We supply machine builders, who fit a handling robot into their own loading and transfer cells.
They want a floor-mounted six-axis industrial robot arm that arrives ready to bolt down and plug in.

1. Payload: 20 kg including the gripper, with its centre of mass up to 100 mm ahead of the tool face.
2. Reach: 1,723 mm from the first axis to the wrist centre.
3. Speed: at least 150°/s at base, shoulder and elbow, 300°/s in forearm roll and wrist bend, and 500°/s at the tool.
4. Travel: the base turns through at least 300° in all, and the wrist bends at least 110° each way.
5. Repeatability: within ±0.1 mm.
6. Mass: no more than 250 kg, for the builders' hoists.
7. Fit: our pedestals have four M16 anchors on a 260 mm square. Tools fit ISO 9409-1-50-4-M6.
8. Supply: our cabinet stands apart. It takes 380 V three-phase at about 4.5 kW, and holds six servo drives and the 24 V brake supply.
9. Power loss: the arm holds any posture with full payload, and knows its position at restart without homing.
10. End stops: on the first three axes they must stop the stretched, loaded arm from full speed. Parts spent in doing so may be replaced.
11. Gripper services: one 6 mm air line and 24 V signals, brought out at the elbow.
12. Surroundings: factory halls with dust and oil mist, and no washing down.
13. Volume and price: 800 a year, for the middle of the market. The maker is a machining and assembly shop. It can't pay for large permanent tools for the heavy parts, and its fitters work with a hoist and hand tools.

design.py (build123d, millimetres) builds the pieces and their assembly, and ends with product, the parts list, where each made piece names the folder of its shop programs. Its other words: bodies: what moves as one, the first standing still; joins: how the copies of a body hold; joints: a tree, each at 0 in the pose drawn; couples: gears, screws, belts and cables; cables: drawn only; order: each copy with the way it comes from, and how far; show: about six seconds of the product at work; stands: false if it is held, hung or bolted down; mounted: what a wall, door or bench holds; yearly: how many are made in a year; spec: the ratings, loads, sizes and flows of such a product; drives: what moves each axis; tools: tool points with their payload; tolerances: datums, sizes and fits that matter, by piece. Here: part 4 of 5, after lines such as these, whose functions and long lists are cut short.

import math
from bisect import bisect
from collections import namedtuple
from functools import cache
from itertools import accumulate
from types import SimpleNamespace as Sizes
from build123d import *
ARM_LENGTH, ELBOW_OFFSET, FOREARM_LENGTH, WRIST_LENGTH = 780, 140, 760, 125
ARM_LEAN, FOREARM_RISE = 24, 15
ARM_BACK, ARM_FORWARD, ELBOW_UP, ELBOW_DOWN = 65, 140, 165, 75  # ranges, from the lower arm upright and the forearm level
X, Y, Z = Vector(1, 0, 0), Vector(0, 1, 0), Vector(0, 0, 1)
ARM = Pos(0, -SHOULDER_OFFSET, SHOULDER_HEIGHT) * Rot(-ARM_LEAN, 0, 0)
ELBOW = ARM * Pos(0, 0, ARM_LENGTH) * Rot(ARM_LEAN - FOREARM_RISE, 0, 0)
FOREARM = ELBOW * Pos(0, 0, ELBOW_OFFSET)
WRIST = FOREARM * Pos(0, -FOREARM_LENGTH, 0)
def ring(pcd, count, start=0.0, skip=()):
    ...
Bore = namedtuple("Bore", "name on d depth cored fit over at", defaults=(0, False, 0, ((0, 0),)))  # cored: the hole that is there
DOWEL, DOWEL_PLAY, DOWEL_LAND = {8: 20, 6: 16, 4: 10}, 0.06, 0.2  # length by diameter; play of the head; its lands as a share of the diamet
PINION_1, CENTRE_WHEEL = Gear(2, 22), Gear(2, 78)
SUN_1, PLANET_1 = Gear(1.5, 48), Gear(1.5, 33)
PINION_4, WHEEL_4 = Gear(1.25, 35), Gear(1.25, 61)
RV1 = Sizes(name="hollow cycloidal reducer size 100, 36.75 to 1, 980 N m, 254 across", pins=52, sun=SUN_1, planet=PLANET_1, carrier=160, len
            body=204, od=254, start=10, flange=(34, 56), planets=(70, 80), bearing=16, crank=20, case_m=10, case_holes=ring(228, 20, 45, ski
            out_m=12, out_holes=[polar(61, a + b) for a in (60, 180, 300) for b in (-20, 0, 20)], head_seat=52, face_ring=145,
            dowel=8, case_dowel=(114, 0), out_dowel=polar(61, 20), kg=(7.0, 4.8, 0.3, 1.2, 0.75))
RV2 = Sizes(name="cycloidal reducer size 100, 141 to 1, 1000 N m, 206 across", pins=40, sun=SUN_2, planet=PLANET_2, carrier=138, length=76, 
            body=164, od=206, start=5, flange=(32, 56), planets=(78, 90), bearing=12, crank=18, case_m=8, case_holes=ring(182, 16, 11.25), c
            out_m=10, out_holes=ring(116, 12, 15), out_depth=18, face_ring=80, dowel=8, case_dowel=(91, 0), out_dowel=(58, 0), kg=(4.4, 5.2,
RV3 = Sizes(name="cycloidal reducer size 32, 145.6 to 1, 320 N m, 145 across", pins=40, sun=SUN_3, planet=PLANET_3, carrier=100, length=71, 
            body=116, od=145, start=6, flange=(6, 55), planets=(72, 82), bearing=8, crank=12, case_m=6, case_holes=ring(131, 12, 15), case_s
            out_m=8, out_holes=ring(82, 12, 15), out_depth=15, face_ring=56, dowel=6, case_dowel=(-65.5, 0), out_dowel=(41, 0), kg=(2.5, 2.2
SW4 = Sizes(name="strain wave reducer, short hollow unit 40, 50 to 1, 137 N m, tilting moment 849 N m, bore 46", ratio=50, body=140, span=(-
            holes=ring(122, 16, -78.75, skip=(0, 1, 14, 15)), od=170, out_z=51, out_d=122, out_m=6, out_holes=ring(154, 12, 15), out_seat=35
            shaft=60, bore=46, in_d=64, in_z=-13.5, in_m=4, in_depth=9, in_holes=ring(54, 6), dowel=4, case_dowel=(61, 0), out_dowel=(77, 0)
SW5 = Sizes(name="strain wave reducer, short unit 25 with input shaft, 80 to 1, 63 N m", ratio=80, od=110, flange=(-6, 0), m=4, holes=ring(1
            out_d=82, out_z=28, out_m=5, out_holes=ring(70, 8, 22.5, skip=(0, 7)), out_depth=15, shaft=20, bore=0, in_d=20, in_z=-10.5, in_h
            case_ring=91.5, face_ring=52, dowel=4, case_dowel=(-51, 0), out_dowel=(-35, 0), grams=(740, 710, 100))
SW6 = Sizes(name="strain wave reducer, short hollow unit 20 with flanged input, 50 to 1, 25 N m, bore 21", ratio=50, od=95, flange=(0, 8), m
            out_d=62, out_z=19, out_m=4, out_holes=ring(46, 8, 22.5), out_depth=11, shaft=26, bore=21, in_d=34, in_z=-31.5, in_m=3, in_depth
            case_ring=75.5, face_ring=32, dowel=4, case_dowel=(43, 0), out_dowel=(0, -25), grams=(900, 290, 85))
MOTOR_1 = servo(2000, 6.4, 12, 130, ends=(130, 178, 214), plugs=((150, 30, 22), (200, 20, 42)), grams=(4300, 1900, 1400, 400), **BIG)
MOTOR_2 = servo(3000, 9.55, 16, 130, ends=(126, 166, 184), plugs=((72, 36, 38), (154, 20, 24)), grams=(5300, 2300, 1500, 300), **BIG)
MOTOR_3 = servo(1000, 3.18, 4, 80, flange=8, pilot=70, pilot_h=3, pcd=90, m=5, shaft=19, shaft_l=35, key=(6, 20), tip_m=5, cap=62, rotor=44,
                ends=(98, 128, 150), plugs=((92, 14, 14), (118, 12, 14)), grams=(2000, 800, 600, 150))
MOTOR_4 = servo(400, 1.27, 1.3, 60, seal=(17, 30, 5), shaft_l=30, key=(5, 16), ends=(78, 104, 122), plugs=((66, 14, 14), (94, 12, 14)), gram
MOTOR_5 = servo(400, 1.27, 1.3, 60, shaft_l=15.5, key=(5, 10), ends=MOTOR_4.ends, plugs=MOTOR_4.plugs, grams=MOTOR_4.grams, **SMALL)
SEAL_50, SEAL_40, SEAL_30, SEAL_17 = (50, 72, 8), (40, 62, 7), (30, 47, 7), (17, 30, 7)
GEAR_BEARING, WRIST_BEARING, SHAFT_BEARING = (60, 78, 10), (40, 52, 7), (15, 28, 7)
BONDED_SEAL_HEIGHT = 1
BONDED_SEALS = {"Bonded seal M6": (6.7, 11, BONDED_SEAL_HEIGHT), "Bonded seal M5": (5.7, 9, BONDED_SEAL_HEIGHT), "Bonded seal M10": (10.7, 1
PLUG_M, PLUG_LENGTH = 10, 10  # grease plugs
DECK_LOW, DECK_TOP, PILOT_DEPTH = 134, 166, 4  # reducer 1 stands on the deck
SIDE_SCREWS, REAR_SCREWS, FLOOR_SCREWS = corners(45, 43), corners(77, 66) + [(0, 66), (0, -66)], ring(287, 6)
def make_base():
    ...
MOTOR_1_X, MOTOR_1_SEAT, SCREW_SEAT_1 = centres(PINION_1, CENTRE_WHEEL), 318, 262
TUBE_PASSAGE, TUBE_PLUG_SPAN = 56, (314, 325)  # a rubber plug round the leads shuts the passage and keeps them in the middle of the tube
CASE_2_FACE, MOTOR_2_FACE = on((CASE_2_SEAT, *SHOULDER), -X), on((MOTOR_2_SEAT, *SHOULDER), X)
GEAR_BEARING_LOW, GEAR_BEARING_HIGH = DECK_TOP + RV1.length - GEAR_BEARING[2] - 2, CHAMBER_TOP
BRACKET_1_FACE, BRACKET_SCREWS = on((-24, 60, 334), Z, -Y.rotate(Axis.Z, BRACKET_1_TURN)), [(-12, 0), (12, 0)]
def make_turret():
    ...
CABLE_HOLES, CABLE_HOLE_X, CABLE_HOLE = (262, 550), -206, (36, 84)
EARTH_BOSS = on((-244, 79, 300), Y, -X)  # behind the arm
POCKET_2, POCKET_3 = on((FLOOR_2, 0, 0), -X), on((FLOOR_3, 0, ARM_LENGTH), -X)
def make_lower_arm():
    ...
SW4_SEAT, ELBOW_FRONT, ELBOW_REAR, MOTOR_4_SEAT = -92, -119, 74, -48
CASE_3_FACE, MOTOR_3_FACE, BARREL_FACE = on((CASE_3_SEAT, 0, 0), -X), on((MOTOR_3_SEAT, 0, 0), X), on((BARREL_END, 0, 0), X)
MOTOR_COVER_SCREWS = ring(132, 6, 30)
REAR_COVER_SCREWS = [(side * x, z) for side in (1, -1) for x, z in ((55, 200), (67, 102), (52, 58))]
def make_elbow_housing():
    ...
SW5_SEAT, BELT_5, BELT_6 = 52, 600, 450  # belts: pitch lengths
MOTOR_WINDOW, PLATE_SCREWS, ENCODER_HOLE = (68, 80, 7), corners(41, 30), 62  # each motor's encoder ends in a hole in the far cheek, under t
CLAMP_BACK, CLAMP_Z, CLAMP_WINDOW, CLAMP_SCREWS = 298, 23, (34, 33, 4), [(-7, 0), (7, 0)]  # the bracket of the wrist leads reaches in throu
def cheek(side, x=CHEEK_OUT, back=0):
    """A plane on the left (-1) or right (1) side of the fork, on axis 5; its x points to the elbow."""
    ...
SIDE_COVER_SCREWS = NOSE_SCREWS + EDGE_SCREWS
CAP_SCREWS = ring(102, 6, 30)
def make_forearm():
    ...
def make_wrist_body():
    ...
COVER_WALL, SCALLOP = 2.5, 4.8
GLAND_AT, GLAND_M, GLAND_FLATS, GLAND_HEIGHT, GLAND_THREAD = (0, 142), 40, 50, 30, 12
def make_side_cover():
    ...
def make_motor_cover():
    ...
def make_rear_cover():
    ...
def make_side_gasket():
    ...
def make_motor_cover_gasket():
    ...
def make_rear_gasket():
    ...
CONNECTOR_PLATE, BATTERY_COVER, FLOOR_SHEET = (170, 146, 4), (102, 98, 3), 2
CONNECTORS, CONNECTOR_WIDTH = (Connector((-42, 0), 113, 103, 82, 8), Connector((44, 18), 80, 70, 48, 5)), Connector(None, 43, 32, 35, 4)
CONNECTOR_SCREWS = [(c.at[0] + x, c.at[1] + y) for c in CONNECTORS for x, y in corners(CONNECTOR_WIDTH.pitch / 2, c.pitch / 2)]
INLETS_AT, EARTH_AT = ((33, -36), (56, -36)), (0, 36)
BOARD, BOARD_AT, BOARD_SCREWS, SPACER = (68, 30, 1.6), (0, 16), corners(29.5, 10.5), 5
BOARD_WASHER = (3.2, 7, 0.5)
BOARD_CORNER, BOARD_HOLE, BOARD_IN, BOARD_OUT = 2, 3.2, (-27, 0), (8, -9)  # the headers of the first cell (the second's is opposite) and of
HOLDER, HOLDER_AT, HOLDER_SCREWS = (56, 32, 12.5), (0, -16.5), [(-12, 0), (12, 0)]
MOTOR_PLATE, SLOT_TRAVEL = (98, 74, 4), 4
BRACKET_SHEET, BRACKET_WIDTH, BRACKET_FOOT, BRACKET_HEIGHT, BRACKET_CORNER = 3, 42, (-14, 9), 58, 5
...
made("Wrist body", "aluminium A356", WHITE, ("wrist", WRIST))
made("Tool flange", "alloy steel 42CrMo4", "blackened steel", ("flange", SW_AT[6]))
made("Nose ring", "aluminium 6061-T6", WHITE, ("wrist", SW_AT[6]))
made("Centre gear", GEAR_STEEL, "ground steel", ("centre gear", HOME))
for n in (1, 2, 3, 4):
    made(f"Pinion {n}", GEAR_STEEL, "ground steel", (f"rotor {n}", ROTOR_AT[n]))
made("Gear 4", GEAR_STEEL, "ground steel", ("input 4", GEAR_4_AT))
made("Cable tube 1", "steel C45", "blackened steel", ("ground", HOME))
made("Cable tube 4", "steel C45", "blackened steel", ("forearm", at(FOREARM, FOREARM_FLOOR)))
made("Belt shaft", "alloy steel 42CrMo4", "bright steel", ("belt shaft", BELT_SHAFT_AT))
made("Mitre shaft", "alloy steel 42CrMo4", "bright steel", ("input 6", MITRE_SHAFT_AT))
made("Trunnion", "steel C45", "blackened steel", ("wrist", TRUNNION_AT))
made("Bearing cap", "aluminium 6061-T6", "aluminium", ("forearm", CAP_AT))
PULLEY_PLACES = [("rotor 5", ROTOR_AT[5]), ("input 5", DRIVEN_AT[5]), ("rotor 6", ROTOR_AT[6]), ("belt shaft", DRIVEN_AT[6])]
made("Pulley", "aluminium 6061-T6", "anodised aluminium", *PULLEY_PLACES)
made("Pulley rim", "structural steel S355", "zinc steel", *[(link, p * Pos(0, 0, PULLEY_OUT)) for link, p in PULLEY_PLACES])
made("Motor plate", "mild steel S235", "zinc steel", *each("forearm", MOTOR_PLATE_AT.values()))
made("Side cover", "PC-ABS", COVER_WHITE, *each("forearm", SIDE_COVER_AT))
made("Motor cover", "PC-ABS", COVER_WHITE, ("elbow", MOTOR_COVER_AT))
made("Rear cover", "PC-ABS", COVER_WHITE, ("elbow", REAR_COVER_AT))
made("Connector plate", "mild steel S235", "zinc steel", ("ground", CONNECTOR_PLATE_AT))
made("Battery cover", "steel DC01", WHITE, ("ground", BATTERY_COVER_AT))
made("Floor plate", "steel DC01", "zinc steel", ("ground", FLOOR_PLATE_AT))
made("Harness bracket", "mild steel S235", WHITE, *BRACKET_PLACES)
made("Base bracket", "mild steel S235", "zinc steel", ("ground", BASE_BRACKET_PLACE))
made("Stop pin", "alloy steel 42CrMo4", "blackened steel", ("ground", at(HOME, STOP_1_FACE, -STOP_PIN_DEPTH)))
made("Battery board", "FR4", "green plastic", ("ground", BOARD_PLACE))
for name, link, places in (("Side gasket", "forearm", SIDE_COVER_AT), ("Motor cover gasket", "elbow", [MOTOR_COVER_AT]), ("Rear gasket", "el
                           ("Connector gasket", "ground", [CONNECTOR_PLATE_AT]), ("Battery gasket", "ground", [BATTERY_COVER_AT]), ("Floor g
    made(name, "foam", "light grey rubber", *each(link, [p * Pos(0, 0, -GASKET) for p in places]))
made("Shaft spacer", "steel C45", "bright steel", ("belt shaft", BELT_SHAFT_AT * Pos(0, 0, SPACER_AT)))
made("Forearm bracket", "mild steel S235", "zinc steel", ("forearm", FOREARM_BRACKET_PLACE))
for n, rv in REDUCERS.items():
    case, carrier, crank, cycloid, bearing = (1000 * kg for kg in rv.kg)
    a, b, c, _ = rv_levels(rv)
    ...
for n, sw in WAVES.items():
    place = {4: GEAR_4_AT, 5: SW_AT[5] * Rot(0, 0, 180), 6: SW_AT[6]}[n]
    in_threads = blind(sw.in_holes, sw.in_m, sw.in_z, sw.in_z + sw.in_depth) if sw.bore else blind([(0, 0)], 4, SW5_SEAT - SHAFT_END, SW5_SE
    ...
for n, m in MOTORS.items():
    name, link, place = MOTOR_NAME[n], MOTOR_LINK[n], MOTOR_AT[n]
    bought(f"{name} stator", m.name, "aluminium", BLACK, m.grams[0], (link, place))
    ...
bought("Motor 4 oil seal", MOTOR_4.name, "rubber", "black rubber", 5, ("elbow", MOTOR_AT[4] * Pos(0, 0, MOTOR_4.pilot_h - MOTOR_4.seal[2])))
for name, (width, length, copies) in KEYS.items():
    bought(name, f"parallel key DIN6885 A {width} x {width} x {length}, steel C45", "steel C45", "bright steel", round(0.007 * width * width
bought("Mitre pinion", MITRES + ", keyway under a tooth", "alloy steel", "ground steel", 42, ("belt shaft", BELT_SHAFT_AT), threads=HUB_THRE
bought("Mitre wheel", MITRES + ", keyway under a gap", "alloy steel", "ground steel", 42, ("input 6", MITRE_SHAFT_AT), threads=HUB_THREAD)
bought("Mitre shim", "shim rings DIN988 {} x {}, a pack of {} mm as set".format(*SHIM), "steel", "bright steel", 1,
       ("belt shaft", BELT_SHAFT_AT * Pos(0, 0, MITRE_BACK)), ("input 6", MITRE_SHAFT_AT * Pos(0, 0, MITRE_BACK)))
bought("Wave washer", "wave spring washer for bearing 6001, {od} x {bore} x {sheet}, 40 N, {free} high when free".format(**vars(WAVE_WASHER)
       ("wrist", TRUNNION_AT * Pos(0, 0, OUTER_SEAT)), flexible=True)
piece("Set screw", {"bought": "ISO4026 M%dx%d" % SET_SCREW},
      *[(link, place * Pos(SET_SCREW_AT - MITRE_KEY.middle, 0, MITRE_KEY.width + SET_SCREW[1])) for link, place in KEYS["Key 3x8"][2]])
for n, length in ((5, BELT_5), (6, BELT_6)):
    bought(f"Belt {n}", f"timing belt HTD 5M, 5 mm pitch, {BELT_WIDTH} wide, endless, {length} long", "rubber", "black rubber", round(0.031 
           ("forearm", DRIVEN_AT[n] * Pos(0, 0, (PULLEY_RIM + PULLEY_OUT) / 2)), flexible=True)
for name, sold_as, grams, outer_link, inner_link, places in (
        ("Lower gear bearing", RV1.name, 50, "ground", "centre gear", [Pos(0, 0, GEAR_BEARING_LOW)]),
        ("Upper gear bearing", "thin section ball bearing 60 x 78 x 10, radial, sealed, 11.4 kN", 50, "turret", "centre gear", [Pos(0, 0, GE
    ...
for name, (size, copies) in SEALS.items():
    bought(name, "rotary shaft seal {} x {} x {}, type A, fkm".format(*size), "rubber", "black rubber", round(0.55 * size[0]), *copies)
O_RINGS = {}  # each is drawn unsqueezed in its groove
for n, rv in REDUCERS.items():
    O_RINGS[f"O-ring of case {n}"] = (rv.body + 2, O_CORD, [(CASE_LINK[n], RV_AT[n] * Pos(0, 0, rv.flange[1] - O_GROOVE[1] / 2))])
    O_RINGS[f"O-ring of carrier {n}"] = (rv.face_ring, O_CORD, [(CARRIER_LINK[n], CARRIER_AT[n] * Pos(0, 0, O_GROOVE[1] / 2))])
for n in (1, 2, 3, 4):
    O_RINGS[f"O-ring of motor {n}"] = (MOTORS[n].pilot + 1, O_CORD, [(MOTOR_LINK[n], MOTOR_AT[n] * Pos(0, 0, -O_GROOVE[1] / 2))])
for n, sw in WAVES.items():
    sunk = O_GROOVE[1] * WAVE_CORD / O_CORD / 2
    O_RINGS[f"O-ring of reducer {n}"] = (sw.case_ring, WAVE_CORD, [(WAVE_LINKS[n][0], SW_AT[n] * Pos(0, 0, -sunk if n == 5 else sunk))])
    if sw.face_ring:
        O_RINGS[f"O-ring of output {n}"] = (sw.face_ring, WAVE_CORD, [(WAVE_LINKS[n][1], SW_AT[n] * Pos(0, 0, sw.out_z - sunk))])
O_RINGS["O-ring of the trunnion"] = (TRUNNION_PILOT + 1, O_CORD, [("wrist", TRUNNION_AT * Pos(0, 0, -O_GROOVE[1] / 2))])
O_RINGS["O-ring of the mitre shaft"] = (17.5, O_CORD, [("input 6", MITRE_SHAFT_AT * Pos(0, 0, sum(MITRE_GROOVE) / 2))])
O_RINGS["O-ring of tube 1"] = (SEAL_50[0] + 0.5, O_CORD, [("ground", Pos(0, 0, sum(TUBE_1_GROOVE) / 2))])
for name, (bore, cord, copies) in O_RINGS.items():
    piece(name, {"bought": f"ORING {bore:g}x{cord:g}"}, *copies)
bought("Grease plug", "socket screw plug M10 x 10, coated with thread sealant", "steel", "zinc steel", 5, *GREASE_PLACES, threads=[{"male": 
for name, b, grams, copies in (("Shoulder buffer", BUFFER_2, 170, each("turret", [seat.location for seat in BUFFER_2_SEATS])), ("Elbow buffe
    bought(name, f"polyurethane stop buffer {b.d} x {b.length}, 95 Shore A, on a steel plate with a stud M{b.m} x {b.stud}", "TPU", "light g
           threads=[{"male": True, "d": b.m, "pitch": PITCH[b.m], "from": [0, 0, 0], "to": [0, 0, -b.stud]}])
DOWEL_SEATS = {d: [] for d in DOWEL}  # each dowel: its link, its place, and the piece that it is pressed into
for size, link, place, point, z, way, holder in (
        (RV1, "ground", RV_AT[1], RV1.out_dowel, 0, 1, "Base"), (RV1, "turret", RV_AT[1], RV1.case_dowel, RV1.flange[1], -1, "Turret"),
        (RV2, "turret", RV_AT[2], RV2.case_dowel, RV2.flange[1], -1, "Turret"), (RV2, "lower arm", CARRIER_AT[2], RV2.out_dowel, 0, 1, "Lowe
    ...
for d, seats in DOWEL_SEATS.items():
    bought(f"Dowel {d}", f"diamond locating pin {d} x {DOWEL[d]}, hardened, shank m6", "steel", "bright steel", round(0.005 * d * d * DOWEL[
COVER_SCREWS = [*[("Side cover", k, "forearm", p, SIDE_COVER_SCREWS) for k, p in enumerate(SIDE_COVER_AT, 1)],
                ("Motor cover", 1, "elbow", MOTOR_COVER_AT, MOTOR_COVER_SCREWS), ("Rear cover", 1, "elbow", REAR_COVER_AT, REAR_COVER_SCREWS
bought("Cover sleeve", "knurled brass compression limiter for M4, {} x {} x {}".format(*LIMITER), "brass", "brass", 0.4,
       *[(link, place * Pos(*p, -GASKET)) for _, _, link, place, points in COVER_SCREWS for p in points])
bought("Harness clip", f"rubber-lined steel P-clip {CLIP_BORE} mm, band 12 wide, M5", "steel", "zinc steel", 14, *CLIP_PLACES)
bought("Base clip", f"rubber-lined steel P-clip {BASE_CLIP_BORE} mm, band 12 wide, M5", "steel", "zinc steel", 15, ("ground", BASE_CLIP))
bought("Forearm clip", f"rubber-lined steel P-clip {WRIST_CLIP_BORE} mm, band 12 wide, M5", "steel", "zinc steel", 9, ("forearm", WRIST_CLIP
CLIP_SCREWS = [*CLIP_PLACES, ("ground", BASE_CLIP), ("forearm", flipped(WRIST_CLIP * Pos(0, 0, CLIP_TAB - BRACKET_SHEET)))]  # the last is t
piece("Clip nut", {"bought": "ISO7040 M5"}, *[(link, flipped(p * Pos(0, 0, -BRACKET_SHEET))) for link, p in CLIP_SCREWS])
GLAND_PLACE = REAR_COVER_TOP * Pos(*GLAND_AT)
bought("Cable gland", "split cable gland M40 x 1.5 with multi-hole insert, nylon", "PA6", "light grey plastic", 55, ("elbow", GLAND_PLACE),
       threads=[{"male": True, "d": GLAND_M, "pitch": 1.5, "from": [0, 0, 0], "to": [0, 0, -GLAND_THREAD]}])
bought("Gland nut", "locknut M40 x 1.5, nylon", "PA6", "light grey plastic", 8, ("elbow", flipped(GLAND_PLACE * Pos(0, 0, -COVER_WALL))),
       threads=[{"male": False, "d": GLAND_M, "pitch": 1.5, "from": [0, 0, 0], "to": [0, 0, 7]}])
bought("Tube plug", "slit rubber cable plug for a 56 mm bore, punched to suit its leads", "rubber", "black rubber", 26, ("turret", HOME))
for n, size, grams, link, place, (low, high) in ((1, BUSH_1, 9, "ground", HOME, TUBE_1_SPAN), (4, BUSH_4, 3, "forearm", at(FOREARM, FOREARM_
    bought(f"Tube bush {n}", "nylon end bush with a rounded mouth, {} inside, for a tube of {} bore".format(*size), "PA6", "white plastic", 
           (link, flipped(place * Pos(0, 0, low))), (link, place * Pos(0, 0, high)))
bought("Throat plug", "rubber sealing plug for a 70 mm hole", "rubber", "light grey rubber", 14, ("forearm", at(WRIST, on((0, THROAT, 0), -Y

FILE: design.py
bought("Power connector", "heavy-duty bulkhead connector size 16 B, keyed, modular, 6 poles 40 A, 20 poles 16 A, 8 poles 10 A and earth, 400 V", "zinc", "grey paint", 380,
       ("ground", CONNECTOR_FACE * Pos(*CONNECTORS[0].at)))
bought("Encoder connector", "heavy-duty bulkhead connector size 6 B, keyed, modular, 50 poles, 50 V 4 A", "zinc", "grey paint", 190, ("ground", CONNECTOR_FACE * Pos(*CONNECTORS[1].at) * Rot(0, 0, 180)))
FITTING_THREAD = [{"male": True, "d": 14, "pitch": 1, "from": [0, 0, 0], "to": [0, 0, -14]}]
bought("User socket", "keyed bulkhead socket for user signals, thread 14 x 1, 8 poles, 30 V 2 A", "brass", "nickel", 18, *[(link, face * Pos(*p[0])) for link, face, p, _ in FITTINGS], threads=FITTING_THREAD)
bought("Air fitting", "push-in bulkhead fitting for 6 mm tube, 10 bar", "brass", "nickel", 18, *[(link, face * Pos(*p[1])) for link, face, p, _ in FITTINGS], threads=FITTING_THREAD)
bought("Bulkhead nut", "panel nut M14 x 1", "brass", "nickel", 3, *[(link, flipped(face * Pos(*q, -wall))) for link, face, p, wall in FITTINGS for q in p],
       threads=[{"male": False, "d": 14, "pitch": 1, "from": [0, 0, 0], "to": [0, 0, 4]}])
EARTH_PLACE = flipped(CONNECTOR_PLATE_AT * Pos(*EARTH_AT)) * Rot(0, 0, 180)
EARTH_PLACES = [("ground", EARTH_PLACE), ("lower arm", at(ARM, EARTH_BOSS))]
bought("Earth terminal", "serrated ring terminal M6 for 4 mm2", "copper", "tin", 2, *EARTH_PLACES)
piece("Earth nut", {"bought": "ISO4032 M6"}, ("ground", CONNECTOR_FACE * Pos(*EARTH_AT)))  # the stud's free end takes the site's earth
bought("Battery holder", "battery holder 2 x AA, each cell with its own leads and keyed plug", "PP", "black plastic", 9, ("ground", HOLDER_PLACE))
bought("Lithium cell", "lithium thionyl chloride cell ER14505, 3.6 V 2.4 Ah, primary", "steel", "blue plastic", 18,
       *each("ground", [HOLDER_PLACE * Pos(0, y, 2 + CELL[0] / 2) * Rot(0, 90, 0) for y in (-CELL_AT, CELL_AT)]))
bought("Board spacer", "nylon spacer sleeve 3.2 x 6 x 5", "PA6", "white plastic", 0.2, *each("ground", spread(BATTERY_INSIDE * Pos(*BOARD_AT), BOARD_SCREWS)))

# Cap screws are class 12.9, button heads 10.9. They go in with medium thread lock, which also seals holes that are tapped through; those of the plastic covers
# have a nylon patch instead, as thread lock crazes PC-ABS. The names give their sizes only
SCREWS = {}


def screws(name, m, length, *copies, button=False):
    SCREWS[name] = (m, length, button)
    piece(name, {"bought": f"{'ISO7380' if button else 'ISO4762'} M{m}x{length}"}, *copies)


def pattern(link, place, z, points):
    return each(link, spread(place * Pos(0, 0, z), points))


screws("Carrier 1 screw", 12, 70, *pattern("ground", RV_AT[1], RV1.head_seat, RV1.out_holes))
screws("Turret screw", 10, 60, *pattern("turret", HOME, SCREW_SEAT_1, RV1.case_holes))
screws("Case 2 screw", 8, 40, *pattern("turret", at(HOME, CASE_2_FACE), RV2.flange[1] - RV2.case_seat, RV2.case_holes))
screws("Shoulder screw", 10, 35, *pattern("lower arm", at(ARM, POCKET_2), 0, RV2.out_holes))
screws("Case 3 screw", 6, 30, *pattern("elbow", at(ELBOW, CASE_3_FACE), RV3.flange[1] - RV3.case_seat, RV3.case_holes))
screws("Elbow screw", 8, 30, *pattern("lower arm", at(ARM, POCKET_3), 0, RV3.out_holes))
screws("Reducer 4 screw", SW4.m, 55, *each("elbow", [flipped(p) for p in spread(SW_AT[4] * Pos(0, 0, SW4_SEAT - MOTOR_4_SEAT), SW4.holes)]))
screws("Forearm screw", SW4.out_m, 30, *pattern("forearm", flipped(SW_AT[4]), -SW4.out_seat, SW4.out_holes))
screws("Reducer 5 screw", 4, 16, *pattern("forearm", at(FOREARM, cheek(-1, SW5_SEAT)), 6, SW5.holes))
screws("Cap screw", 4, 16, *pattern("forearm", CAP_AT, 6, CAP_SCREWS))
screws("Wrist screw", 5, 70, *pattern("wrist", TRUNNION_AT, 6, SW5.out_holes))
screws("Reducer 6 screw", 3, 20, *pattern("wrist", SW_AT[6], NOSE_RING_SEAT, SW6.holes))
screws("Flange screw", 4, 16, *pattern("flange", SW_AT[6], FLANGE_SEAT, SW6.out_holes))
for n, m in MOTORS.items():
    screws(f"{MOTOR_NAME[n]} screw", m.m, {1: 25, 2: 25, 3: 16, 4: 12}.get(n, 10), *pattern(MOTOR_LINK[n], flipped(MOTOR_AT[n]), m.flange, ring(m.pcd, 4, 45)))
PINION_END = {n: (f"rotor {n}", ROTOR_AT[n] * Pos(0, 0, shape.outside[-1][2])) for n, shape in enumerate((INPUT_1, INPUT_2, INPUT_3, INPUT_4), 1)}
for name, numbers in (("Bonded seal M6", (1, 2)), ("Bonded seal M5", (3,))):  # the screw's hole would lead grease past the lip seal
    bought(name, "bonded seal {}, {} x {} x {}, nitrile".format(name[-2:], *BONDED_SEALS[name]), "steel", "zinc steel", 0.3, *[PINION_END[n] for n in numbers])
HUB_PORTS = [at(ARM, face) for face in (POCKET_2, POCKET_3)]  # these grease holes are tapped through, so their plugs tighten on a head
bought("Bonded seal M10", "bonded seal M10, {} x {} x {}, nitrile".format(*BONDED_SEALS["Bonded seal M10"]), "steel", "zinc steel", 1, *each("lower arm", HUB_PORTS))
screws("Hub plug", PLUG_M, 16, *each("lower arm", [p * Pos(0, 0, BONDED_SEALS["Bonded seal M10"][2]) for p in HUB_PORTS]))
for n, length in ((1, 20), (2, 65), (3, 45), (4, 12)):
    link, place = PINION_END[n]
    screws(f"Pinion {n} screw", MOTORS[n].tip_m, length, (link, place * Pos(0, 0, BONDED_SEAL_HEIGHT if n < 4 else 0)), button=n == 4)
screws("Gear 4 screw", SW4.in_m, 20, *pattern("input 4", at(GEAR_4_AT, GEAR_4_FACE), 0, SW4.in_holes), button=True)
screws("Mitre shaft screw", SW6.in_m, 10, *pattern("input 6", at(MITRE_SHAFT_AT, MITRE_SHAFT_FACE), 0, SW6.in_holes))
screws("Pulley screw", 4, 10, *[(link, p * Pos(0, 0, PULLEY_OUT + RIM_SHEET)) for link, p in PULLEY_PLACES], button=True)
screws("Motor plate screw", 5, 12, *[c for p in MOTOR_PLATE_AT.values() for c in pattern("forearm", p, MOTOR_PLATE[2], PLATE_SCREWS)])
screws("Side cover screw", 4, 10, *[c for p in SIDE_COVER_AT for c in pattern("forearm", p, COVER_WALL, SIDE_COVER_SCREWS)], button=True)
screws("Elbow cover screw", 4, 10, *pattern("elbow", MOTOR_COVER_AT, COVER_WALL, MOTOR_COVER_SCREWS), *pattern("elbow", REAR_COVER_AT, COVER_WALL, REAR_COVER_SCREWS), button=True)
screws("Bracket screw", 5, 10, *[c for link, p in BRACKET_PLACES for c in pattern(link, p, BRACKET_SHEET, BRACKET_SCREWS)], button=True)
screws("Base bracket screw", 5, 8, *pattern("ground", BASE_BRACKET_PLACE, BRACKET_SHEET, BRACKET_SCREWS), button=True)
screws("Forearm bracket screw", 5, 12, *pattern("forearm", flipped(FOREARM_BRACKET_PLACE), 0, CLAMP_SCREWS), button=True)
screws("Clip screw", 5, 12, *[(link, p * Pos(0, 0, CLIP_TAB)) for link, p in CLIP_SCREWS], button=True)
screws("Floor plate screw", 5, 10, *pattern("ground", FLOOR_PLATE_AT, FLOOR_SHEET, FLOOR_SCREWS), button=True)
screws("Connector plate screw", 5, 12, *pattern("ground", CONNECTOR_FACE, 0, REAR_SCREWS))
screws("Connector screw", 4, 8, *pattern("ground", CONNECTOR_FACE, 4, CONNECTOR_SCREWS))
screws("Earth stud", 6, 20, ("ground", EARTH_PLACE * Pos(0, 0, 1)))
screws("Earth screw", 6, 10, *pattern(*EARTH_PLACES[1], 1, [(0, 0)]))
screws("Battery cover screw", 5, 12, *pattern("ground", BATTERY_COVER_AT, BATTERY_COVER[2], SIDE_SCREWS), button=True)
screws("Board screw", 3, 10, *pattern("ground", BOARD_PLACE, BOARD[2] + BOARD_WASHER[2], BOARD_SCREWS), button=True)
piece("Board washer", {"bought": "ISO7089 M3"}, *pattern("ground", BOARD_PLACE, BOARD[2], BOARD_SCREWS))
screws("Holder screw", 3, 5, *pattern("ground", HOLDER_PLACE, 2, HOLDER_SCREWS), button=True)


def placed(name, shape):
    return [place * shape for _, place in PLACES[name]]


def screwed(name):
    return placed(name, make_screw(*SCREWS[name]))


def named(name, *numbers):
    return [f"{name}-{k}" for k in numbers or range(1, len(PLACES[name]) + 1)]


def triple(v):
    return [round(c, 4) + 0.0 for c in Vector(v)]


def axis_of(place):
    return Plane(place).z_dir


def spot(place, point=(0, 0, 0)):
    return (place * Pos(*point)).position


# ---------------------------------------------------------------- harness
# Each lead: its diameter, its lane in the arm's bundle, and its lane in the base's. Leads are thin-wall cores in a braid, rated for 360 degrees of twist a metre each way, and greased.
# The harness is held on both sides of each joint: at the base clip, in the tube's plug, by a clip at each end of the shoulder's and the elbow's loop, in the gland and at the forearm clip.
# Between these the leads lie in braided sleeves, which the clips grip and which keep them off the castings; in the tubes of axes 1 and 4 the sleeves run in nylon bushes.
LEADS = {"power 1": (9, (10, 9.4), (2.1, 8.8)), "encoder 1": (6, (13.6, 1.2), (9, 5.4)), "power 2": (9, (3.2, -13.4), (-0.2, -9)), "encoder 2": (6, (10, -8.9), (7.3, -7.6)),
         "power 3": (7, (5.2, -4.7), (9.9, -1.2)), "encoder 3": (5, (5.2, 6.1), (4.5, 2)), "power 4": (5.5, (0.1, 7.8), (-5.3, 9.4)), "encoder 4": (5, (-4.8, -6.4), (-10.3, -4)),
         "power 5": (5.5, (-2.9, 2.5), (-4.8, 3.8)), "encoder 5": (5, (2.3, 1), (3.8, -3.1)), "power 6": (5.5, (7.7, 1.3), (-0.5, 0.1)), "encoder 6": (5, (-1, -3), (-5.7, -1.7)),
         "user": (5, (0.1, -8), (-7.3, -8.2)), "air": (6, (-7.4, -1.4), (-10.4, 1.7)), "earth": (4, (-4.8, 7.1), (-9.4, 6.7))}
LANE_SPREAD = 1.25  # the lanes open out in the tube's plug
WRIST_LANES = {"power 5": (-3.5, 0), "encoder 5": (0, -4), "power 6": (3.5, 0), "encoder 6": (0, 4)}  # in the sleeve on axis 4
LINK_FRAME = {"ground": HOME, "turret": HOME, "lower arm": ARM, "elbow": ELBOW, "forearm": FOREARM}


def via(link, point, way, frame=None):
    frame = frame or LINK_FRAME[link]
    return link, spot(frame, point), (spot(frame, way) - frame.position).normalized()


def through_clip(k, bore=CLIP_BORE):
    link, place = CLIP_SCREWS[k]
    return [via(link, (bore / 2 + CLIP_REACH, y, bore / 2 + CLIP_BAND), -Y, place) for y in (8, -8)]


# Axis 1 twists 640 of harness, 275 degrees a metre each way: a slack coil in the base, whose radius is six times the thickest lead, and the run up the tube.
COIL = [((30, 66, 55), (1.1, -1, -0.1)), ((92, 28, 41), (1.1, -1, -0.4)), ((109, -38, 27), (-0.4, -1.4, -0.1)), ((69, -83, 26), (-1.4, -0.5, 0)), ((15, -79, 36), (-1.3, 0.7, 0.4)),
        ((-15, -36, 67), (0, 1.2, 0.8))]
RISER = [*through_clip(4, BASE_CLIP_BORE), *[via("ground", *step) for step in COIL], via("ground", (0, 0, DECK_LOW), Z),
         *[via("turret", (0, 0, z), Z) for z in (TUBE_PLUG_SPAN[0] - 22, *TUBE_PLUG_SPAN)]]
# The loops keep a radius of three sleeve diameters through their joints' ranges: the shoulder's is 670 long and needs 640 to clear the hub, the elbow's is 660 long and its ends part by 315 at most.
SHOULDER_LOOP = [*RISER, *through_clip(0), via("turret", (-64, 154, 455), (-0.6, 1, -0.1)), via("turret", (-149, 229, 397), (-1, 0.1, -0.9)),
                 via("lower arm", (-232, 348, 41), (-0.5, -1, -0.6)), via("lower arm", (-244, 221, 37), (0.1, -1, 0.5)), *through_clip(1),
                 via("lower arm", (-227, 118, 170), (0, -0.1, 1))]
TRUNK = [*SHOULDER_LOOP,
         via("lower arm", (CABLE_HOLE_X, 70, CABLE_HOLES[0]), (0.1, -0.9, 1)), via("lower arm", (-210, 22, 360), Z), via("lower arm", (-210, 22, 450), Z),
         via("lower arm", (CABLE_HOLE_X, 62, CABLE_HOLES[1]), (0, 0.8, 1)), *through_clip(2),
         via("lower arm", (-265, 148, 788), (-0.8, 0.9, 1)), via("lower arm", (-287, 258, 833), (0.5, 1, 0)), via("elbow", (-183, 296, -30), (1, -0.5, -0.3)), via("elbow", (-105, 196, -38), (0.6, -1, 0.1)),
         *through_clip(3), via("elbow", (108, 168, 14), (0.3, 1, 0.8)), via("elbow", (62, 220, 103), (-1, -0.3, 0.9)), *[via("elbow", (0, 0, z), -Z, GLAND_PLACE) for z in (GLAND_HEIGHT, -2)]]


def carried(bundle):
    """The direction across a bundle at each of its points; it is X at the first."""
    out = [X]
    for (_, _, last), (_, _, way) in zip(bundle, bundle[1:]):
        hinge = last.cross(way)
        out.append(out[-1].rotate(Axis((0, 0, 0), hinge), last.get_angle(way)) if hinge.length > 1e-6 else out[-1])
    return out


def lane(bundle, name):
    """A lead's own way in a bundle, which doesn't twist to either side of the tube's plug."""
    (_, place, packed), plug = LEADS[name], len(RISER) - 2
    offsets = [Vector(*packed)] * plug + [Vector(*packed) * LANE_SPREAD] * 2 + [Vector(*place)] * len(bundle)
    sides = carried(bundle[plug::-1])[:0:-1] + carried(bundle[plug:])
    return [(link, point + across * offset.X + way.cross(across) * offset.Y, way) for (link, point, way), offset, across in zip(bundle, offsets, sides)]


def motor_plug(n, k):
    mouth, way = plug_mouth(MOTORS[n], k)
    return via(MOTOR_LINK[n], mouth, -way, MOTOR_AT[n])


def base_plug(k, x, y):
    return via("ground", (CONNECTORS[k].at[0] + x, CONNECTORS[k].at[1] + y, -14), -Z, CONNECTOR_FACE)


def fitting(k, j):
    link, face, points, _ = FITTINGS[k]
    return via(link, (*points[j], -14), Z if k else -Z, face)


def along_axis_4(x=0, z=0):
    """Straight through the tube to the forearm clip. Axis 4 twists the 550 from the gland to that clip, 325 degrees a metre each way."""
    clip = CLAMP_BACK - WRIST_CLIP_SCREW[0] - FOREARM_LENGTH
    return [via(link, (x, y, z), -Y, FOREARM) for link, y in (("elbow", 20), ("elbow", -30), ("forearm", clip + 8), ("forearm", clip - 7))]


def into_forearm(name, *way):
    return [*along_axis_4(*WRIST_LANES[name]), *[via("forearm", *step) for step in way]]

ROUTES = {
    "power 1": (base_plug(0, -7, 20), RISER, [via("turret", (24, 45, 380), (0.1, 1, 1)), via("turret", (100, 98, 468), X), via("turret", (173, 50, 468), -Y), motor_plug(1, 0)]),
    "encoder 1": (base_plug(1, -6, 2), RISER, [via("turret", (24, 22, 370), (0, 0.4, 1)), via("turret", (115, 90, 518), X), via("turret", (186, 32, 518), -Y), motor_plug(1, 1)]),
    "power 2": (base_plug(0, 7, 20), RISER, [via("turret", (3, -14, 342), (0.3, -0.3, 1)), via("turret", (26, -66, 378), (0.7, -1, -0.2)), via("turret", (92, -92, 348), (1, 0, -0.1)), motor_plug(2, 0)]),
    "encoder 2": (base_plug(1, 6, 2), RISER, [via("turret", (13, -12, 352), Z), via("turret", (26, -64, 396), (0.7, -1, -0.1)), via("turret", (170, -82, 360), (1, 0, -0.15)), motor_plug(2, 1)]),
    "power 3": (base_plug(0, -7, 0), TRUNK, [via("elbow", (37, 52, 95), -Z), via("elbow", (37, 49, 32), -Z), motor_plug(3, 0)]),
    "encoder 3": (base_plug(1, -6, -9), TRUNK, [via("elbow", (36, 40, 100), -Z), via("elbow", (38, 40, 50), -Z), via("elbow", (72, 46, 17), (1, 0.1, -0.1)), motor_plug(3, 1)]),
    "power 4": (base_plug(0, 7, 0), TRUNK, [via("elbow", (-38, 41, 124), (0.1, -1, -0.2)), motor_plug(4, 0)]),
    "encoder 4": (base_plug(1, 6, -9), TRUNK, [motor_plug(4, 1)]),
    "power 5": (base_plug(0, -7, -20), TRUNK, [*into_forearm("power 5", ((1, -485, -20), (0.25, -0.3, -1))), motor_plug(5, 0)]),
    "encoder 5": (base_plug(1, -6, -19), TRUNK, [*into_forearm("encoder 5", ((17, -485, -22), (1, -0.1, -1))), motor_plug(5, 1)]),
    "power 6": (base_plug(0, 7, -20), TRUNK, [*into_forearm("power 6", ((3, -485, 20), (0, -0.3, 1)), ((1, -510, 40), -Y)), motor_plug(6, 0)]),
    "encoder 6": (base_plug(1, 6, -19), TRUNK, [*into_forearm("encoder 6", ((-8, -485, 22), (-0.4, -0.4, 1)), ((-19, -512, 40), (-0.3, -1, 0))), motor_plug(6, 1)]),
    "user": (fitting(0, 0), TRUNK, [via("elbow", (-8, 49, 144), (-0.3, -1, 0.5)), via("elbow", (-20, 45, 178), (-0.1, 1, 1)), fitting(1, 0)]),
    "air": (fitting(0, 1), TRUNK, [via("elbow", (12, 47, 140), (0.2, -1, 0.7)), via("elbow", (19, 47, 180), (0, 1, 0.8)), fitting(1, 1)]),
    "earth": (base_plug(0, 0, -32), SHOULDER_LOOP, [via("lower arm", (0, -19.5, 2.5), Y, EARTH_PLACES[1][1])]),
}


def cable(d, finish, points):
    return {"d": d, "finish": finish, "through": [[link, triple(p), triple(way)] for link, p, way in points]}


CABLES = [cable(LEADS[name][0], "light grey plastic", [start, *lane(bundle, name), *rest]) for name, (start, bundle, rest) in ROUTES.items()]
CABLES += [cable(BASE_CLIP_BORE, "light grey rubber", RISER[:-2]), cable(CLIP_BORE, "light grey rubber", TRUNK[len(RISER):-1]), cable(WRIST_CLIP_BORE, "light grey rubber", along_axis_4()),
           cable(4, "green rubber", [base_plug(0, 0, 32), via("ground", (31, 183, 95), (-0.9, -0.1, -1)), via("ground", (4, 205, 81), (-0.4, 1, 0.3)), via("ground", (0, -19.5, 2.5), Y, EARTH_PLACE)]),
           cable(4, "grey rubber", [via("ground", (*BOARD_OUT, BOARD[2] + 7), Z, BOARD_PLACE), via("ground", (70, 50, 96), (-0.8, 1, 0)), via("ground", (-46, 148, 112), (-0.2, 1, 0.2)),
                                    via("ground", (CONNECTORS[1].at[0], CONNECTORS[1].at[1] + 19, -14), Z, CONNECTOR_FACE)]),
           *[cable(2, "red rubber", [via("ground", (side * (2 - HOLDER[0] / 2), side * CELL_AT, HOLDER[2]), Z, HOLDER_PLACE), via("ground", (side * BOARD_IN[0], BOARD_IN[1], BOARD[2] + 7), -Z, BOARD_PLACE)])
             for side in (1, -1)]]


# ---------------------------------------------------------------- order of assembly
def put(name, *numbers, way=1, travel=40):
    """Copies come along their own axis, or against it."""
    return {"put": named(name, *numbers), "from": triple(axis_of(PLACES[name][numbers[0] - 1 if numbers else 0][1]) * way), "travel": travel}


def singly(name, *numbers, **how):
    return [put(name, k, **how) for k in numbers or range(1, len(PLACES[name]) + 1)]


def fasten(name, first=1, count=None, travel=None):
    return put(name, *range(first, first + (count or len(PLACES[name]) - first + 1)), travel=travel or SCREWS[name][1] + 12)


def first(copies):
    return {"put": copies}


def unit(sold_as, k=None):
    return [copy for name, entry in PIECES.items() if entry.get("bought") == sold_as for copy in (named(name, k) if k else named(name))]


def rings(name, k, way, travel=30):
    return {**put(f"{name} outer ring", k, way=way, travel=travel), "put": named(f"{name} outer ring", k) + named(f"{name} inner ring", k)}


def group(name, way, travel, *steps):
    return [{"group": name, "steps": list(steps)}, {"put": [f"@{name}"], "from": triple(way), "travel": travel}]


def reducer(n, way):
    return group(f"reducer {n}", way, 200, first(unit(REDUCERS[n].name)), put(f"O-ring of carrier {n}", way=-1), put(f"O-ring of case {n}", travel=50))


def motor(n, key, k=1):
    washer = [put("Bonded seal M5", 1) if n == 3 else put("Bonded seal M6", n)] if n < 4 else []
    return [*group(f"motor {n}", -axis_of(MOTOR_AT[n]), 180, first(unit(MOTORS[n].name)), put(key, k, travel=12), put(f"Pinion {n}", travel=70), *washer, fasten(f"Pinion {n} screw"),
                   put(f"O-ring of motor {n}", travel=130)),
            fasten(f"Motor {n} screw", travel=MOTORS[n].ends[2] + 20)]


def belt_drive(n):
    k = n - 4
    return [*group(f"motor {n}", axis_of(MOTOR_AT[n]), 140, first(unit(MOTOR_5.name, k)), put("Motor plate", k), fasten("Wrist motor screw", 4 * k - 3, 4), put("Key 5x10", 2 * k - 1, travel=12), put("Pulley", 2 * k - 1)),
            fasten("Motor plate screw", 4 * k - 3, 4), put("Key 5x10", 2 * k, travel=12), put("Pulley", 2 * k), put(f"Belt {n}"), put("Pulley rim", 2 * k - 1, 2 * k), fasten("Pulley screw", 2 * k - 1, 2)]


def bracket(k):
    return [put("Harness bracket", k), fasten("Bracket screw", 2 * k - 1, 2), put("Harness clip", k, travel=15), fasten("Clip screw", k, 1, 14), put("Clip nut", k, travel=10)]


def dowel(d, k):
    return put(f"Dowel {d}", k, travel=DOWEL[d])


def sleeves(j):
    """The numbers of the sleeves in a cover."""
    done = sum(len(cover[-1]) for cover in COVER_SCREWS[:j])
    return range(done + 1, done + len(COVER_SCREWS[j][-1]) + 1)


def cover(j, travel, *steps):
    name, k, _, place, _ = COVER_SCREWS[j]
    return group(f"{name.lower()} {k}", axis_of(place), travel, first(named(name, k)), put("Cover sleeve", *sleeves(j), way=-1, travel=10), *steps)


def outlets(k):
    return [put("User socket", k), put("Air fitting", k), put("Bulkhead nut", 2 * k - 1, 2 * k, travel=20)]


AHEAD = axis_of(SW_AT[4])
# The harness is pulled in before the wrist motors, clips, plug, gland and covers close on it, and the gears are greased; the steps leave both out
# A bearing is one bought part, listed as its two rings, which go in together
ORDER = [
    first(named("Base")), put("Floor gasket"), put("Floor plate"), fasten("Floor plate screw"),
    *group("cable tube", Z, 200, first(named("Cable tube 1")), put("O-ring of tube 1", way=-1, travel=30), *singly("Tube bush 1", travel=20)), put("Stop pin", travel=70), put("Grease plug", 1), dowel(8, 1),
    *reducer(1, Z), fasten("Carrier 1 screw", travel=110),
    *group("centre gear", Z, 120, first(named("Centre gear")), rings("Upper gear bearing", 1, 1)),
    *group("turret", Z, 200, first(named("Turret")), put("Lip seal 50", 1, travel=120), put("Lip seal 50", 2, way=-1), put("Lip seal 40", way=-1), *singly("Grease plug", 2, 3, 4), dowel(8, 2)),
    fasten("Turret screw", travel=340), dowel(8, 3), *singly("Shoulder buffer", travel=25), put("Tube plug", travel=20), *bracket(1), *motor(1, "Key 6x28"), *reducer(2, -X), fasten("Case 2 screw"), *motor(2, "Key 6x28", 2),
    *group("lower arm", -X, 200, first(named("Lower arm")), *singly("Elbow buffer", travel=15), put("Bonded seal M10", travel=120), fasten("Hub plug", travel=140), dowel(8, 4), dowel(6, 1), *bracket(2), *bracket(3),
           put("Earth terminal", 2), fasten("Earth screw")),
    fasten("Shoulder screw", travel=150),
    *group("elbow", X, 160, first(named("Elbow housing")), *singly("Grease plug", 5, 6, 7), put("Lip seal 30", 1, way=-1, travel=80), put("Lip seal 30", 2, way=-1, travel=140), dowel(6, 2), dowel(4, 1),
           *reducer(3, -X), fasten("Case 3 screw", travel=80), *motor(3, "Key 6x20"), *bracket(4)),
    fasten("Elbow screw", travel=100),
    *group("forearm", AHEAD, 120, first(named("Forearm")), *group("cable tube 4", -AHEAD, 40, first(named("Cable tube 4")), *singly("Tube bush 4", travel=15)),
           dowel(4, 2), dowel(4, 3), put("Throat plug", travel=200),
           *group("reducer 4", -AHEAD, 110, first(unit(SW4.name)), put("Gear 4", way=-1), fasten("Gear 4 screw"), put("O-ring of reducer 4", way=-1, travel=60), put("O-ring of output 4")),
           fasten("Forearm screw", travel=60)),
    fasten("Reducer 4 screw", travel=180), *motor(4, "Key 5x16"),
    *group("wrist", AHEAD, 150, first(named("Wrist body")), *singly("Grease plug", 8, 9), dowel(4, 4), dowel(4, 5),
           *group("reducer 6", AHEAD, 100, first(unit(SW6.name)), *group("mitre shaft", -AHEAD, 40, first(named("Mitre shaft")), put("O-ring of the mitre shaft", travel=12)),
                  fasten("Mitre shaft screw", travel=60), put("Mitre shim", 2, way=-1, travel=20), put("Key 3x8", 2, travel=12), put("Mitre wheel", way=-1), put("Set screw", 2, travel=12),
                  put("O-ring of reducer 6", way=-1, travel=100), put("O-ring of output 6")),
           put("Nose ring"), fasten("Reducer 6 screw"), *group("flange", AHEAD, 40, first(named("Tool flange")), dowel(4, 6)), fasten("Flange screw")),
    *group("reducer 5", -X, 70, first(unit(SW5.name)), put("O-ring of reducer 5"), put("O-ring of output 5")), fasten("Reducer 5 screw"),
    *group("trunnion", X, 80, first(named("Trunnion")), put("O-ring of the trunnion", way=-1),
           *group("belt shaft", -X, 70, first(named("Belt shaft")), rings("Shaft bearing", 1, 1, 60), put("Shaft spacer")), put("Wave washer"), rings("Shaft bearing", 2, 1),
           put("Lip seal 17"), put("Mitre shim", 1, way=-1, travel=20), put("Key 3x8", 1, travel=6), put("Mitre pinion", way=-1), put("Set screw", 1, travel=20), rings("Wrist bearing", 1, 1, 45)),
    fasten("Wrist screw", travel=100), put("Bearing cap"), fasten("Cap screw"),
    *group("lead clamp", X, 90, first(named("Forearm bracket")), put("Forearm clip", travel=15), fasten("Clip screw", 6, 1, 14), put("Clip nut", 6, travel=10)), fasten("Forearm bracket screw"),
    *belt_drive(5), *belt_drive(6),
    *singly("Side gasket"), *cover(0, 40), *cover(1, 40), *[fasten("Side cover screw", 1 + k * len(SIDE_COVER_SCREWS), len(SIDE_COVER_SCREWS), 35) for k in (0, 1)],
    put("Motor cover gasket", travel=120), *cover(2, 140), fasten("Elbow cover screw", 1, 6, 130), put("Rear gasket"),
    *cover(3, 60, put("Cable gland"), put("Gland nut"), *outlets(2)), fasten("Elbow cover screw", 7, 6, 40),
    put("Connector gasket"),
    *group("connector plate", Y, 140, first(named("Connector plate")), put("Power connector"), put("Encoder connector"), fasten("Connector screw", travel=40), *outlets(1),
           put("Earth terminal", 1), fasten("Earth stud"), put("Earth nut"), put("Base bracket"), fasten("Base bracket screw"), put("Base clip", travel=15), fasten("Clip screw", 5, 1, 14), put("Clip nut", 5, travel=10)),
    fasten("Connector plate screw"), put("Battery gasket"),
    *group("battery cover", X, 60, first(named("Battery cover")), put("Board spacer"), put("Battery board"), put("Board washer"), fasten("Board screw"), put("Battery holder"), fasten("Holder screw"),
           {"put": named("Lithium cell"), "from": triple(-X), "travel": 30}),
    fasten("Battery cover screw"),
]

# ---------------------------------------------------------------- how it moves
BODIES = {"ground": []}
for name, copies in PLACES.items():
    for copy, (link, _) in zip(named(name), copies):
        BODIES.setdefault(link, []).append(copy)


def hinge(name, link, moves, place, way=None, **more):
    return {"name": name, "type": "hinge", "on": link, "moves": moves, "at": triple(place.position), "axis": triple(way or axis_of(place)), **more}


def spinner(name, link, place, way=None):
    return hinge(name, link, name, place, way)


JOINTS = [
    hinge("axis 1", "ground", "turret", RV_AT[1], range=[-175, 175]),
    hinge("axis 2", "turret", "lower arm", RV_AT[2], -X, range=[-ARM_FORWARD - ARM_LEAN, ARM_BACK - ARM_LEAN]),
    hinge("axis 3", "lower arm", "elbow", RV_AT[3], -X, range=[ARM_LEAN - FOREARM_RISE - ELBOW_DOWN, ARM_LEAN - FOREARM_RISE + ELBOW_UP]),
    hinge("axis 4", "elbow", "forearm", SW_AT[4], range=[-178, 178]),
    hinge("axis 5", "forearm", "wrist", WRIST, -X, range=[-130, 130]),
    hinge("axis 6", "wrist", "flange", SW_AT[6], range=[-360, 360]),
    *[spinner(f"crank {n}{'abc'[k]}", CARRIER_LINK[n], crank_at(n, k), Z if n == 1 else -X) for n in REDUCERS for k in range(3)],
    spinner("centre gear", "ground", Pos(0, 0, GEAR_BEARING_LOW)),
    *[spinner(f"rotor {n}", MOTOR_LINK[n], ROTOR_AT[n], {1: Z, 4: AHEAD}.get(n, -X)) for n in MOTORS],
    spinner("input 4", "elbow", SW_AT[4]), spinner("input 5", "forearm", SW_AT[5], -X), spinner("input 6", "wrist", SW_AT[6]), spinner("belt shaft", "wrist", BELT_SHAFT_AT, -X),
]


def couple(follows, drive, follower, driver, ratio=None, **more):
    return {"follows": follows, "drive": drive, "between": [follower, driver], **({"ratio": ratio} if ratio else {}), **more}


def geared(rv):
    """Turns of the sun against the carrier for one turn of the case. A motor that rides on the case makes one more."""
    return rv.pins * rv.planet.teeth / rv.sun.teeth


# Reducers 1 to 3 carry their torque between case and carrier; each couple names a crankshaft, the part that turns
COUPLES = [
    *[couple(f"crank {n}{'abc'[k]}", f"axis {n}", f"Reducer {n} crankshaft-{k + 1}", f"Reducer {n} {'carrier' if n == 2 else 'case'}-1", rv.pins * (-1 if n == 2 else 1), unit=True)
      for n, rv in REDUCERS.items() for k in range(3)],
    couple("centre gear", "crank 1a", "Centre gear-1", "Reducer 1 crankshaft-1", -PLANET_1.teeth / SUN_1.teeth),
    couple("rotor 1", "centre gear", "Pinion 1-1", "Centre gear-1", -CENTRE_WHEEL.teeth / PINION_1.teeth * (1 + 1 / geared(RV1))),
    *[couple(f"rotor {n}", f"crank {n}a", f"Pinion {n}-1", f"Reducer {n} crankshaft-1", -(geared(REDUCERS[n]) + 1) / REDUCERS[n].pins) for n in (2, 3)],
    *[couple(f"input {n}", f"axis {n}", f"Reducer {n} wave generator-1", f"Reducer {n} output-1", -sw.ratio, unit=True) for n, sw in WAVES.items()],
    couple("rotor 4", "input 4", "Pinion 4-1", "Gear 4-1", -WHEEL_4.teeth / PINION_4.teeth),
    couple("rotor 5", "input 5", "Pulley-1", "Pulley-2", belt="Belt 5-1"),
    couple("belt shaft", "input 6", "Mitre pinion-1", "Mitre wheel-1", 1),
    couple("rotor 6", "belt shaft", "Pulley-3", "Pulley-4", belt="Belt 6-1"),
]
RATINGS = {1: (660, 1980, 170), 2: (1000, 2500, 165), 3: (320, 800, 170), 4: (60, 130, 360), 5: (60, 130, 360), 6: (25, 56, 600)}  # rated, peak, speed
# The output bearing of reducer 4 carries 230 N m at rest and 655 when axis 3 gives its peak, of the 849 that it may.
# Through strain wave units of 70 % the wrist's motors give 75, 67 and 41 N m; reducers 5 and 6 are rated 63 and 25. The payload, centred 100 off the flange, asks 46 of axes 4 and 5.
DRIVES = [{"joint": f"axis {n}", "by": [f"{MOTOR_NAME[n]} {part}-{1 + (n == 6)}" for part in ("stator", "rotor")], "rated": rated, "peak": peak, "speed": speed, "brake": True, **({"with": "axis 5"} if n == 6 else {})}
          for n, (rated, peak, speed) in RATINGS.items()]
PRESSED = [("Cable tube 1-1", "Base-1"), ("Cable tube 4-1", "Forearm-1"), ("Lip seal 50-1", "Turret-1"), ("Lip seal 50-2", "Turret-1"), ("Lip seal 40-1", "Turret-1"),
           ("Lip seal 30-1", "Elbow housing-1"), ("Lip seal 30-2", "Elbow housing-1"), ("Throat plug-1", "Forearm-1"), ("Tube plug-1", "Turret-1"), ("Stop pin-1", "Base-1"),
           ("Upper gear bearing inner ring-1", "Centre gear-1"), ("Wrist bearing inner ring-1", "Trunnion-1"), ("Lip seal 17-1", "Trunnion-1"),
           *[(bush, f"Cable tube {n}-1") for n in (1, 4) for bush in named(f"Tube bush {n}")],
           *[(race, "Belt shaft-1") for race in named("Shaft bearing inner ring")]]
PRESSED += [(f"Dowel {d}-{k}", f"{seat[2]}-1") for d, seats in DOWEL_SEATS.items() for k, seat in enumerate(seats, 1)]
PRESSED += [(f"Cover sleeve-{n}", f"{name}-{k}") for j, (name, k, *_) in enumerate(COVER_SCREWS) for n in sleeves(j)]
JOINS = [[*pair, "press"] for pair in PRESSED] + [[cell, "Battery holder-1", "snap"] for cell in named("Lithium cell")]


def toleranced(cuts, position=0.05):
    """Pilots and seats of a casting are held to H7. The forearm's two seats on axis 5 are bored in one pass."""
    seats = [f for f in cuts if isinstance(f, Bore) and f.fit]
    return {"general": "ISO 2768-mK", "features": [{"at": triple(f.on.from_local_coords((0, 0, -f.depth / 2))), "d": f.d, "size": "H7", "position": position, "ra": 1.6} for f in seats]}


def held(faces, bores=()):
    """The turned faces (radius, height) that set the mitres' shims and the wave washer's room, and the seats (diameter, from, to) of bearings and seal."""
    return {"general": "ISO 2768-mK", "features": [*[{"at": [0, r, z], "place": 0.05} for r, z in faces],
                                                   *[{"at": [0, 0, (a + b) / 2], "d": d, "size": "H7", "position": 0.03, "ra": 1.6} for d, a, b in bores]]}


def pose(*angles):
    return {f"axis {n}": a for n, a in enumerate(angles, 1)}

if __name__ == "__main__":
    assembly = Compound(children=[
        *placed("Base", make_base()),  # Base
        *placed("Turret", make_turret()),  # Turret
        *placed("Lower arm", make_lower_arm()),  # Lower arm
        *placed("Elbow housing", make_elbow_housing()),  # Elbow housing
        *placed("Forearm", make_forearm()),  # Forearm
        *placed("Wrist body", make_wrist_body()),  # Wrist body
        *placed("Tool flange", make_tool_flange()),  # Tool flange
        *placed("Nose ring", make_nose_ring()),  # Nose ring
        *placed("Centre gear", make_centre_gear()),  # Centre gear
        *placed("Pinion 1", make_pinion_1()),  # Pinion 1
        *placed("Pinion 2", make_pinion_2()),  # Pinion 2
        *placed("Pinion 3", make_pinion_3()),  # Pinion 3
        *placed("Pinion 4", make_pinion_4()),  # Pinion 4
        *placed("Gear 4", make_gear_4()),  # Gear 4
        *placed("Cable tube 1", make_cable_tube_1()),  # Cable tube 1
        *placed("Cable tube 4", make_cable_tube_4()),  # Cable tube 4
        *placed("Belt shaft", make_belt_shaft()),  # Belt shaft
        *placed("Shaft spacer", make_shaft_spacer()),  # Shaft spacer
        *placed("Mitre shaft", make_mitre_shaft()),  # Mitre shaft
        *placed("Trunnion", make_trunnion()),  # Trunnion
        *placed("Bearing cap", make_bearing_cap()),  # Bearing cap
        *placed("Pulley", make_pulley()),  # Pulley
        *placed("Pulley rim", make_pulley_rim()),  # Pulley rim
        *placed("Motor plate", make_motor_plate()),  # Motor plate
        *placed("Side cover", make_side_cover()),  # Side cover
        *placed("Motor cover", make_motor_cover()),  # Motor cover
        *placed("Rear cover", make_rear_cover()),  # Rear cover
        *placed("Connector plate", make_connector_plate()),  # Connector plate
        *placed("Battery cover", make_battery_cover()),  # Battery cover
        *placed("Floor plate", make_floor_plate()),  # Floor plate
        *placed("Harness bracket", make_harness_bracket()),  # Harness bracket
        *placed("Base bracket", make_base_bracket()),  # Base bracket
        *placed("Forearm bracket", make_forearm_bracket()),  # Forearm bracket
        *placed("Stop pin", make_stop_pin()),  # Stop pin
        *placed("Battery board", make_battery_board()),  # Battery board
        *placed("Side gasket", make_side_gasket()),  # Side gasket
        *placed("Motor cover gasket", make_motor_cover_gasket()),  # Motor cover gasket
        *placed("Rear gasket", make_rear_gasket()),  # Rear gasket
        *placed("Connector gasket", make_connector_gasket()),  # Connector gasket
        *placed("Battery gasket", make_battery_gasket()),  # Battery gasket
        *placed("Floor gasket", make_floor_gasket()),  # Floor gasket
        *placed("Reducer 1 case", make_reducer_case(RV1)),  # Reducer 1 case
        *placed("Reducer 1 carrier", make_reducer_carrier(RV1)),  # Reducer 1 carrier
        *placed("Reducer 1 crankshaft", make_reducer_crank(RV1)),  # Reducer 1 crankshaft
        *placed("Reducer 1 cycloid disc", make_reducer_disc(RV1)),  # Reducer 1 cycloid disc
        *placed("Reducer 1 main bearing", make_reducer_bearing(RV1)),  # Reducer 1 main bearing
        *placed("Reducer 2 case", make_reducer_case(RV2)),  # Reducer 2 case
        *placed("Reducer 2 carrier", make_reducer_carrier(RV2)),  # Reducer 2 carrier
        *placed("Reducer 2 crankshaft", make_reducer_crank(RV2)),  # Reducer 2 crankshaft
        *placed("Reducer 2 cycloid disc", make_reducer_disc(RV2)),  # Reducer 2 cycloid disc
        *placed("Reducer 2 main bearing", make_reducer_bearing(RV2)),  # Reducer 2 main bearing
        *placed("Reducer 3 case", make_reducer_case(RV3)),  # Reducer 3 case
        *placed("Reducer 3 carrier", make_reducer_carrier(RV3)),  # Reducer 3 carrier
        *placed("Reducer 3 crankshaft", make_reducer_crank(RV3)),  # Reducer 3 crankshaft
        *placed("Reducer 3 cycloid disc", make_reducer_disc(RV3)),  # Reducer 3 cycloid disc
        *placed("Reducer 3 main bearing", make_reducer_bearing(RV3)),  # Reducer 3 main bearing
        *placed("Reducer 4 housing", make_spline_housing(SW4)),  # Reducer 4 housing
        *placed("Reducer 4 output", make_ring_output(SW4)),  # Reducer 4 output
        *placed("Reducer 4 wave generator", make_wave_generator(SW4)),  # Reducer 4 wave generator
        *placed("Reducer 5 housing", make_wave_housing(SW5)),  # Reducer 5 housing
        *placed("Reducer 5 output", make_wave_output(SW5)),  # Reducer 5 output
        *placed("Reducer 5 wave generator", make_wave_generator(SW5)),  # Reducer 5 wave generator
        *placed("Reducer 6 housing", make_wave_housing(SW6)),  # Reducer 6 housing
        *placed("Reducer 6 output", make_wave_output(SW6)),  # Reducer 6 output
        *placed("Reducer 6 wave generator", make_wave_generator(SW6)),  # Reducer 6 wave generator
        *placed("Motor 1 stator", make_motor_stator(MOTOR_1)),  # Motor 1 stator
        *placed("Motor 1 rotor", make_motor_rotor(MOTOR_1)),  # Motor 1 rotor
        *placed("Motor 1 brake 12 N m", make_motor_brake(MOTOR_1)),  # Motor 1 brake 12 N m
        *placed("Motor 1 encoder", make_motor_encoder(MOTOR_1)),  # Motor 1 encoder
        *placed("Motor 1 power plug", make_motor_plug(MOTOR_1, 0)),  # Motor 1 power plug
        *placed("Motor 1 encoder plug", make_motor_plug(MOTOR_1, 1)),  # Motor 1 encoder plug
        *placed("Motor 2 stator", make_motor_stator(MOTOR_2)),  # Motor 2 stator
        *placed("Motor 2 rotor", make_motor_rotor(MOTOR_2)),  # Motor 2 rotor
        *placed("Motor 2 brake 16 N m", make_motor_brake(MOTOR_2)),  # Motor 2 brake 16 N m
        *placed("Motor 2 encoder", make_motor_encoder(MOTOR_2)),  # Motor 2 encoder
        *placed("Motor 2 power plug", make_motor_plug(MOTOR_2, 0)),  # Motor 2 power plug
        *placed("Motor 2 encoder plug", make_motor_plug(MOTOR_2, 1)),  # Motor 2 encoder plug
        *placed("Motor 3 stator", make_motor_stator(MOTOR_3)),  # Motor 3 stator
        *placed("Motor 3 rotor", make_motor_rotor(MOTOR_3)),  # Motor 3 rotor
        *placed("Motor 3 brake 4 N m", make_motor_brake(MOTOR_3)),  # Motor 3 brake 4 N m
        *placed("Motor 3 encoder", make_motor_encoder(MOTOR_3)),  # Motor 3 encoder
        *placed("Motor 3 power plug", make_motor_plug(MOTOR_3, 0)),  # Motor 3 power plug
        *placed("Motor 3 encoder plug", make_motor_plug(MOTOR_3, 1)),  # Motor 3 encoder plug
        *placed("Motor 4 stator", make_motor_stator(MOTOR_4)),  # Motor 4 stator
        *placed("Motor 4 rotor", make_motor_rotor(MOTOR_4)),  # Motor 4 rotor
        *placed("Motor 4 brake 1.3 N m", make_motor_brake(MOTOR_4)),  # Motor 4 brake 1.3 N m
        *placed("Motor 4 encoder", make_motor_encoder(MOTOR_4)),  # Motor 4 encoder
        *placed("Motor 4 power plug", make_motor_plug(MOTOR_4, 0)),  # Motor 4 power plug
        *placed("Motor 4 encoder plug", make_motor_plug(MOTOR_4, 1)),  # Motor 4 encoder plug
        *placed("Motor 4 oil seal", make_lip_seal(MOTOR_4.seal)),  # Motor 4 oil seal
        *placed("Wrist motor stator", make_motor_stator(MOTOR_5)),  # Wrist motor stator
        *placed("Wrist motor rotor", make_motor_rotor(MOTOR_5)),  # Wrist motor rotor
        *placed("Wrist motor brake 1.3 N m", make_motor_brake(MOTOR_5)),  # Wrist motor brake 1.3 N m
        *placed("Wrist motor encoder", make_motor_encoder(MOTOR_5)),  # Wrist motor encoder
        *placed("Wrist motor power plug", make_motor_plug(MOTOR_5, 0)),  # Wrist motor power plug
        *placed("Wrist motor encoder plug", make_motor_plug(MOTOR_5, 1)),  # Wrist motor encoder plug
        *placed("Key 6x28", make_key(6, 28)),  # Key 6x28
        *placed("Key 6x20", make_key(6, 20)),  # Key 6x20
        *placed("Key 5x16", make_key(5, 16)),  # Key 5x16
        *placed("Key 5x10", make_key(5, 10)),  # Key 5x10
        *placed("Key 3x8", make_key(3, 8)),  # Key 3x8
        *placed("Mitre pinion", make_mitre_gear(0)),  # Mitre pinion
        *placed("Mitre wheel", make_mitre_gear(0.5)),  # Mitre wheel
        *placed("Mitre shim", make_sleeve(*SHIM)),  # Mitre shim
        *placed("Wave washer", make_wave_washer()),  # Wave washer
        *placed("Set screw", make_set_screw()),  # Set screw
        *placed("Belt 5", make_belt(BELT_5)),  # Belt 5
        *placed("Belt 6", make_belt(BELT_6)),  # Belt 6
        *placed("Lower gear bearing outer ring", make_bearing_ring(GEAR_BEARING, True)),  # Lower gear bearing outer ring
        *placed("Lower gear bearing inner ring", make_bearing_ring(GEAR_BEARING, False)),  # Lower gear bearing inner ring
        *placed("Upper gear bearing outer ring", make_bearing_ring(GEAR_BEARING, True)),  # Upper gear bearing outer ring
        *placed("Upper gear bearing inner ring", make_bearing_ring(GEAR_BEARING, False)),  # Upper gear bearing inner ring
        *placed("Wrist bearing outer ring", make_bearing_ring(WRIST_BEARING, True)),  # Wrist bearing outer ring
        *placed("Wrist bearing inner ring", make_bearing_ring(WRIST_BEARING, False)),  # Wrist bearing inner ring
        *placed("Shaft bearing outer ring", make_bearing_ring(SHAFT_BEARING, True)),  # Shaft bearing outer ring
        *placed("Shaft bearing inner ring", make_bearing_ring(SHAFT_BEARING, False)),  # Shaft bearing inner ring
        *placed("Lip seal 50", make_lip_seal(SEAL_50)),  # Lip seal 50
        *placed("Lip seal 40", make_lip_seal(SEAL_40)),  # Lip seal 40
        *placed("Lip seal 30", make_lip_seal(SEAL_30)),  # Lip seal 30
        *placed("Lip seal 17", make_lip_seal(SEAL_17)),  # Lip seal 17
        *placed("O-ring of case 1", make_o_ring(*O_RINGS["O-ring of case 1"][:2])),  # O-ring of case 1
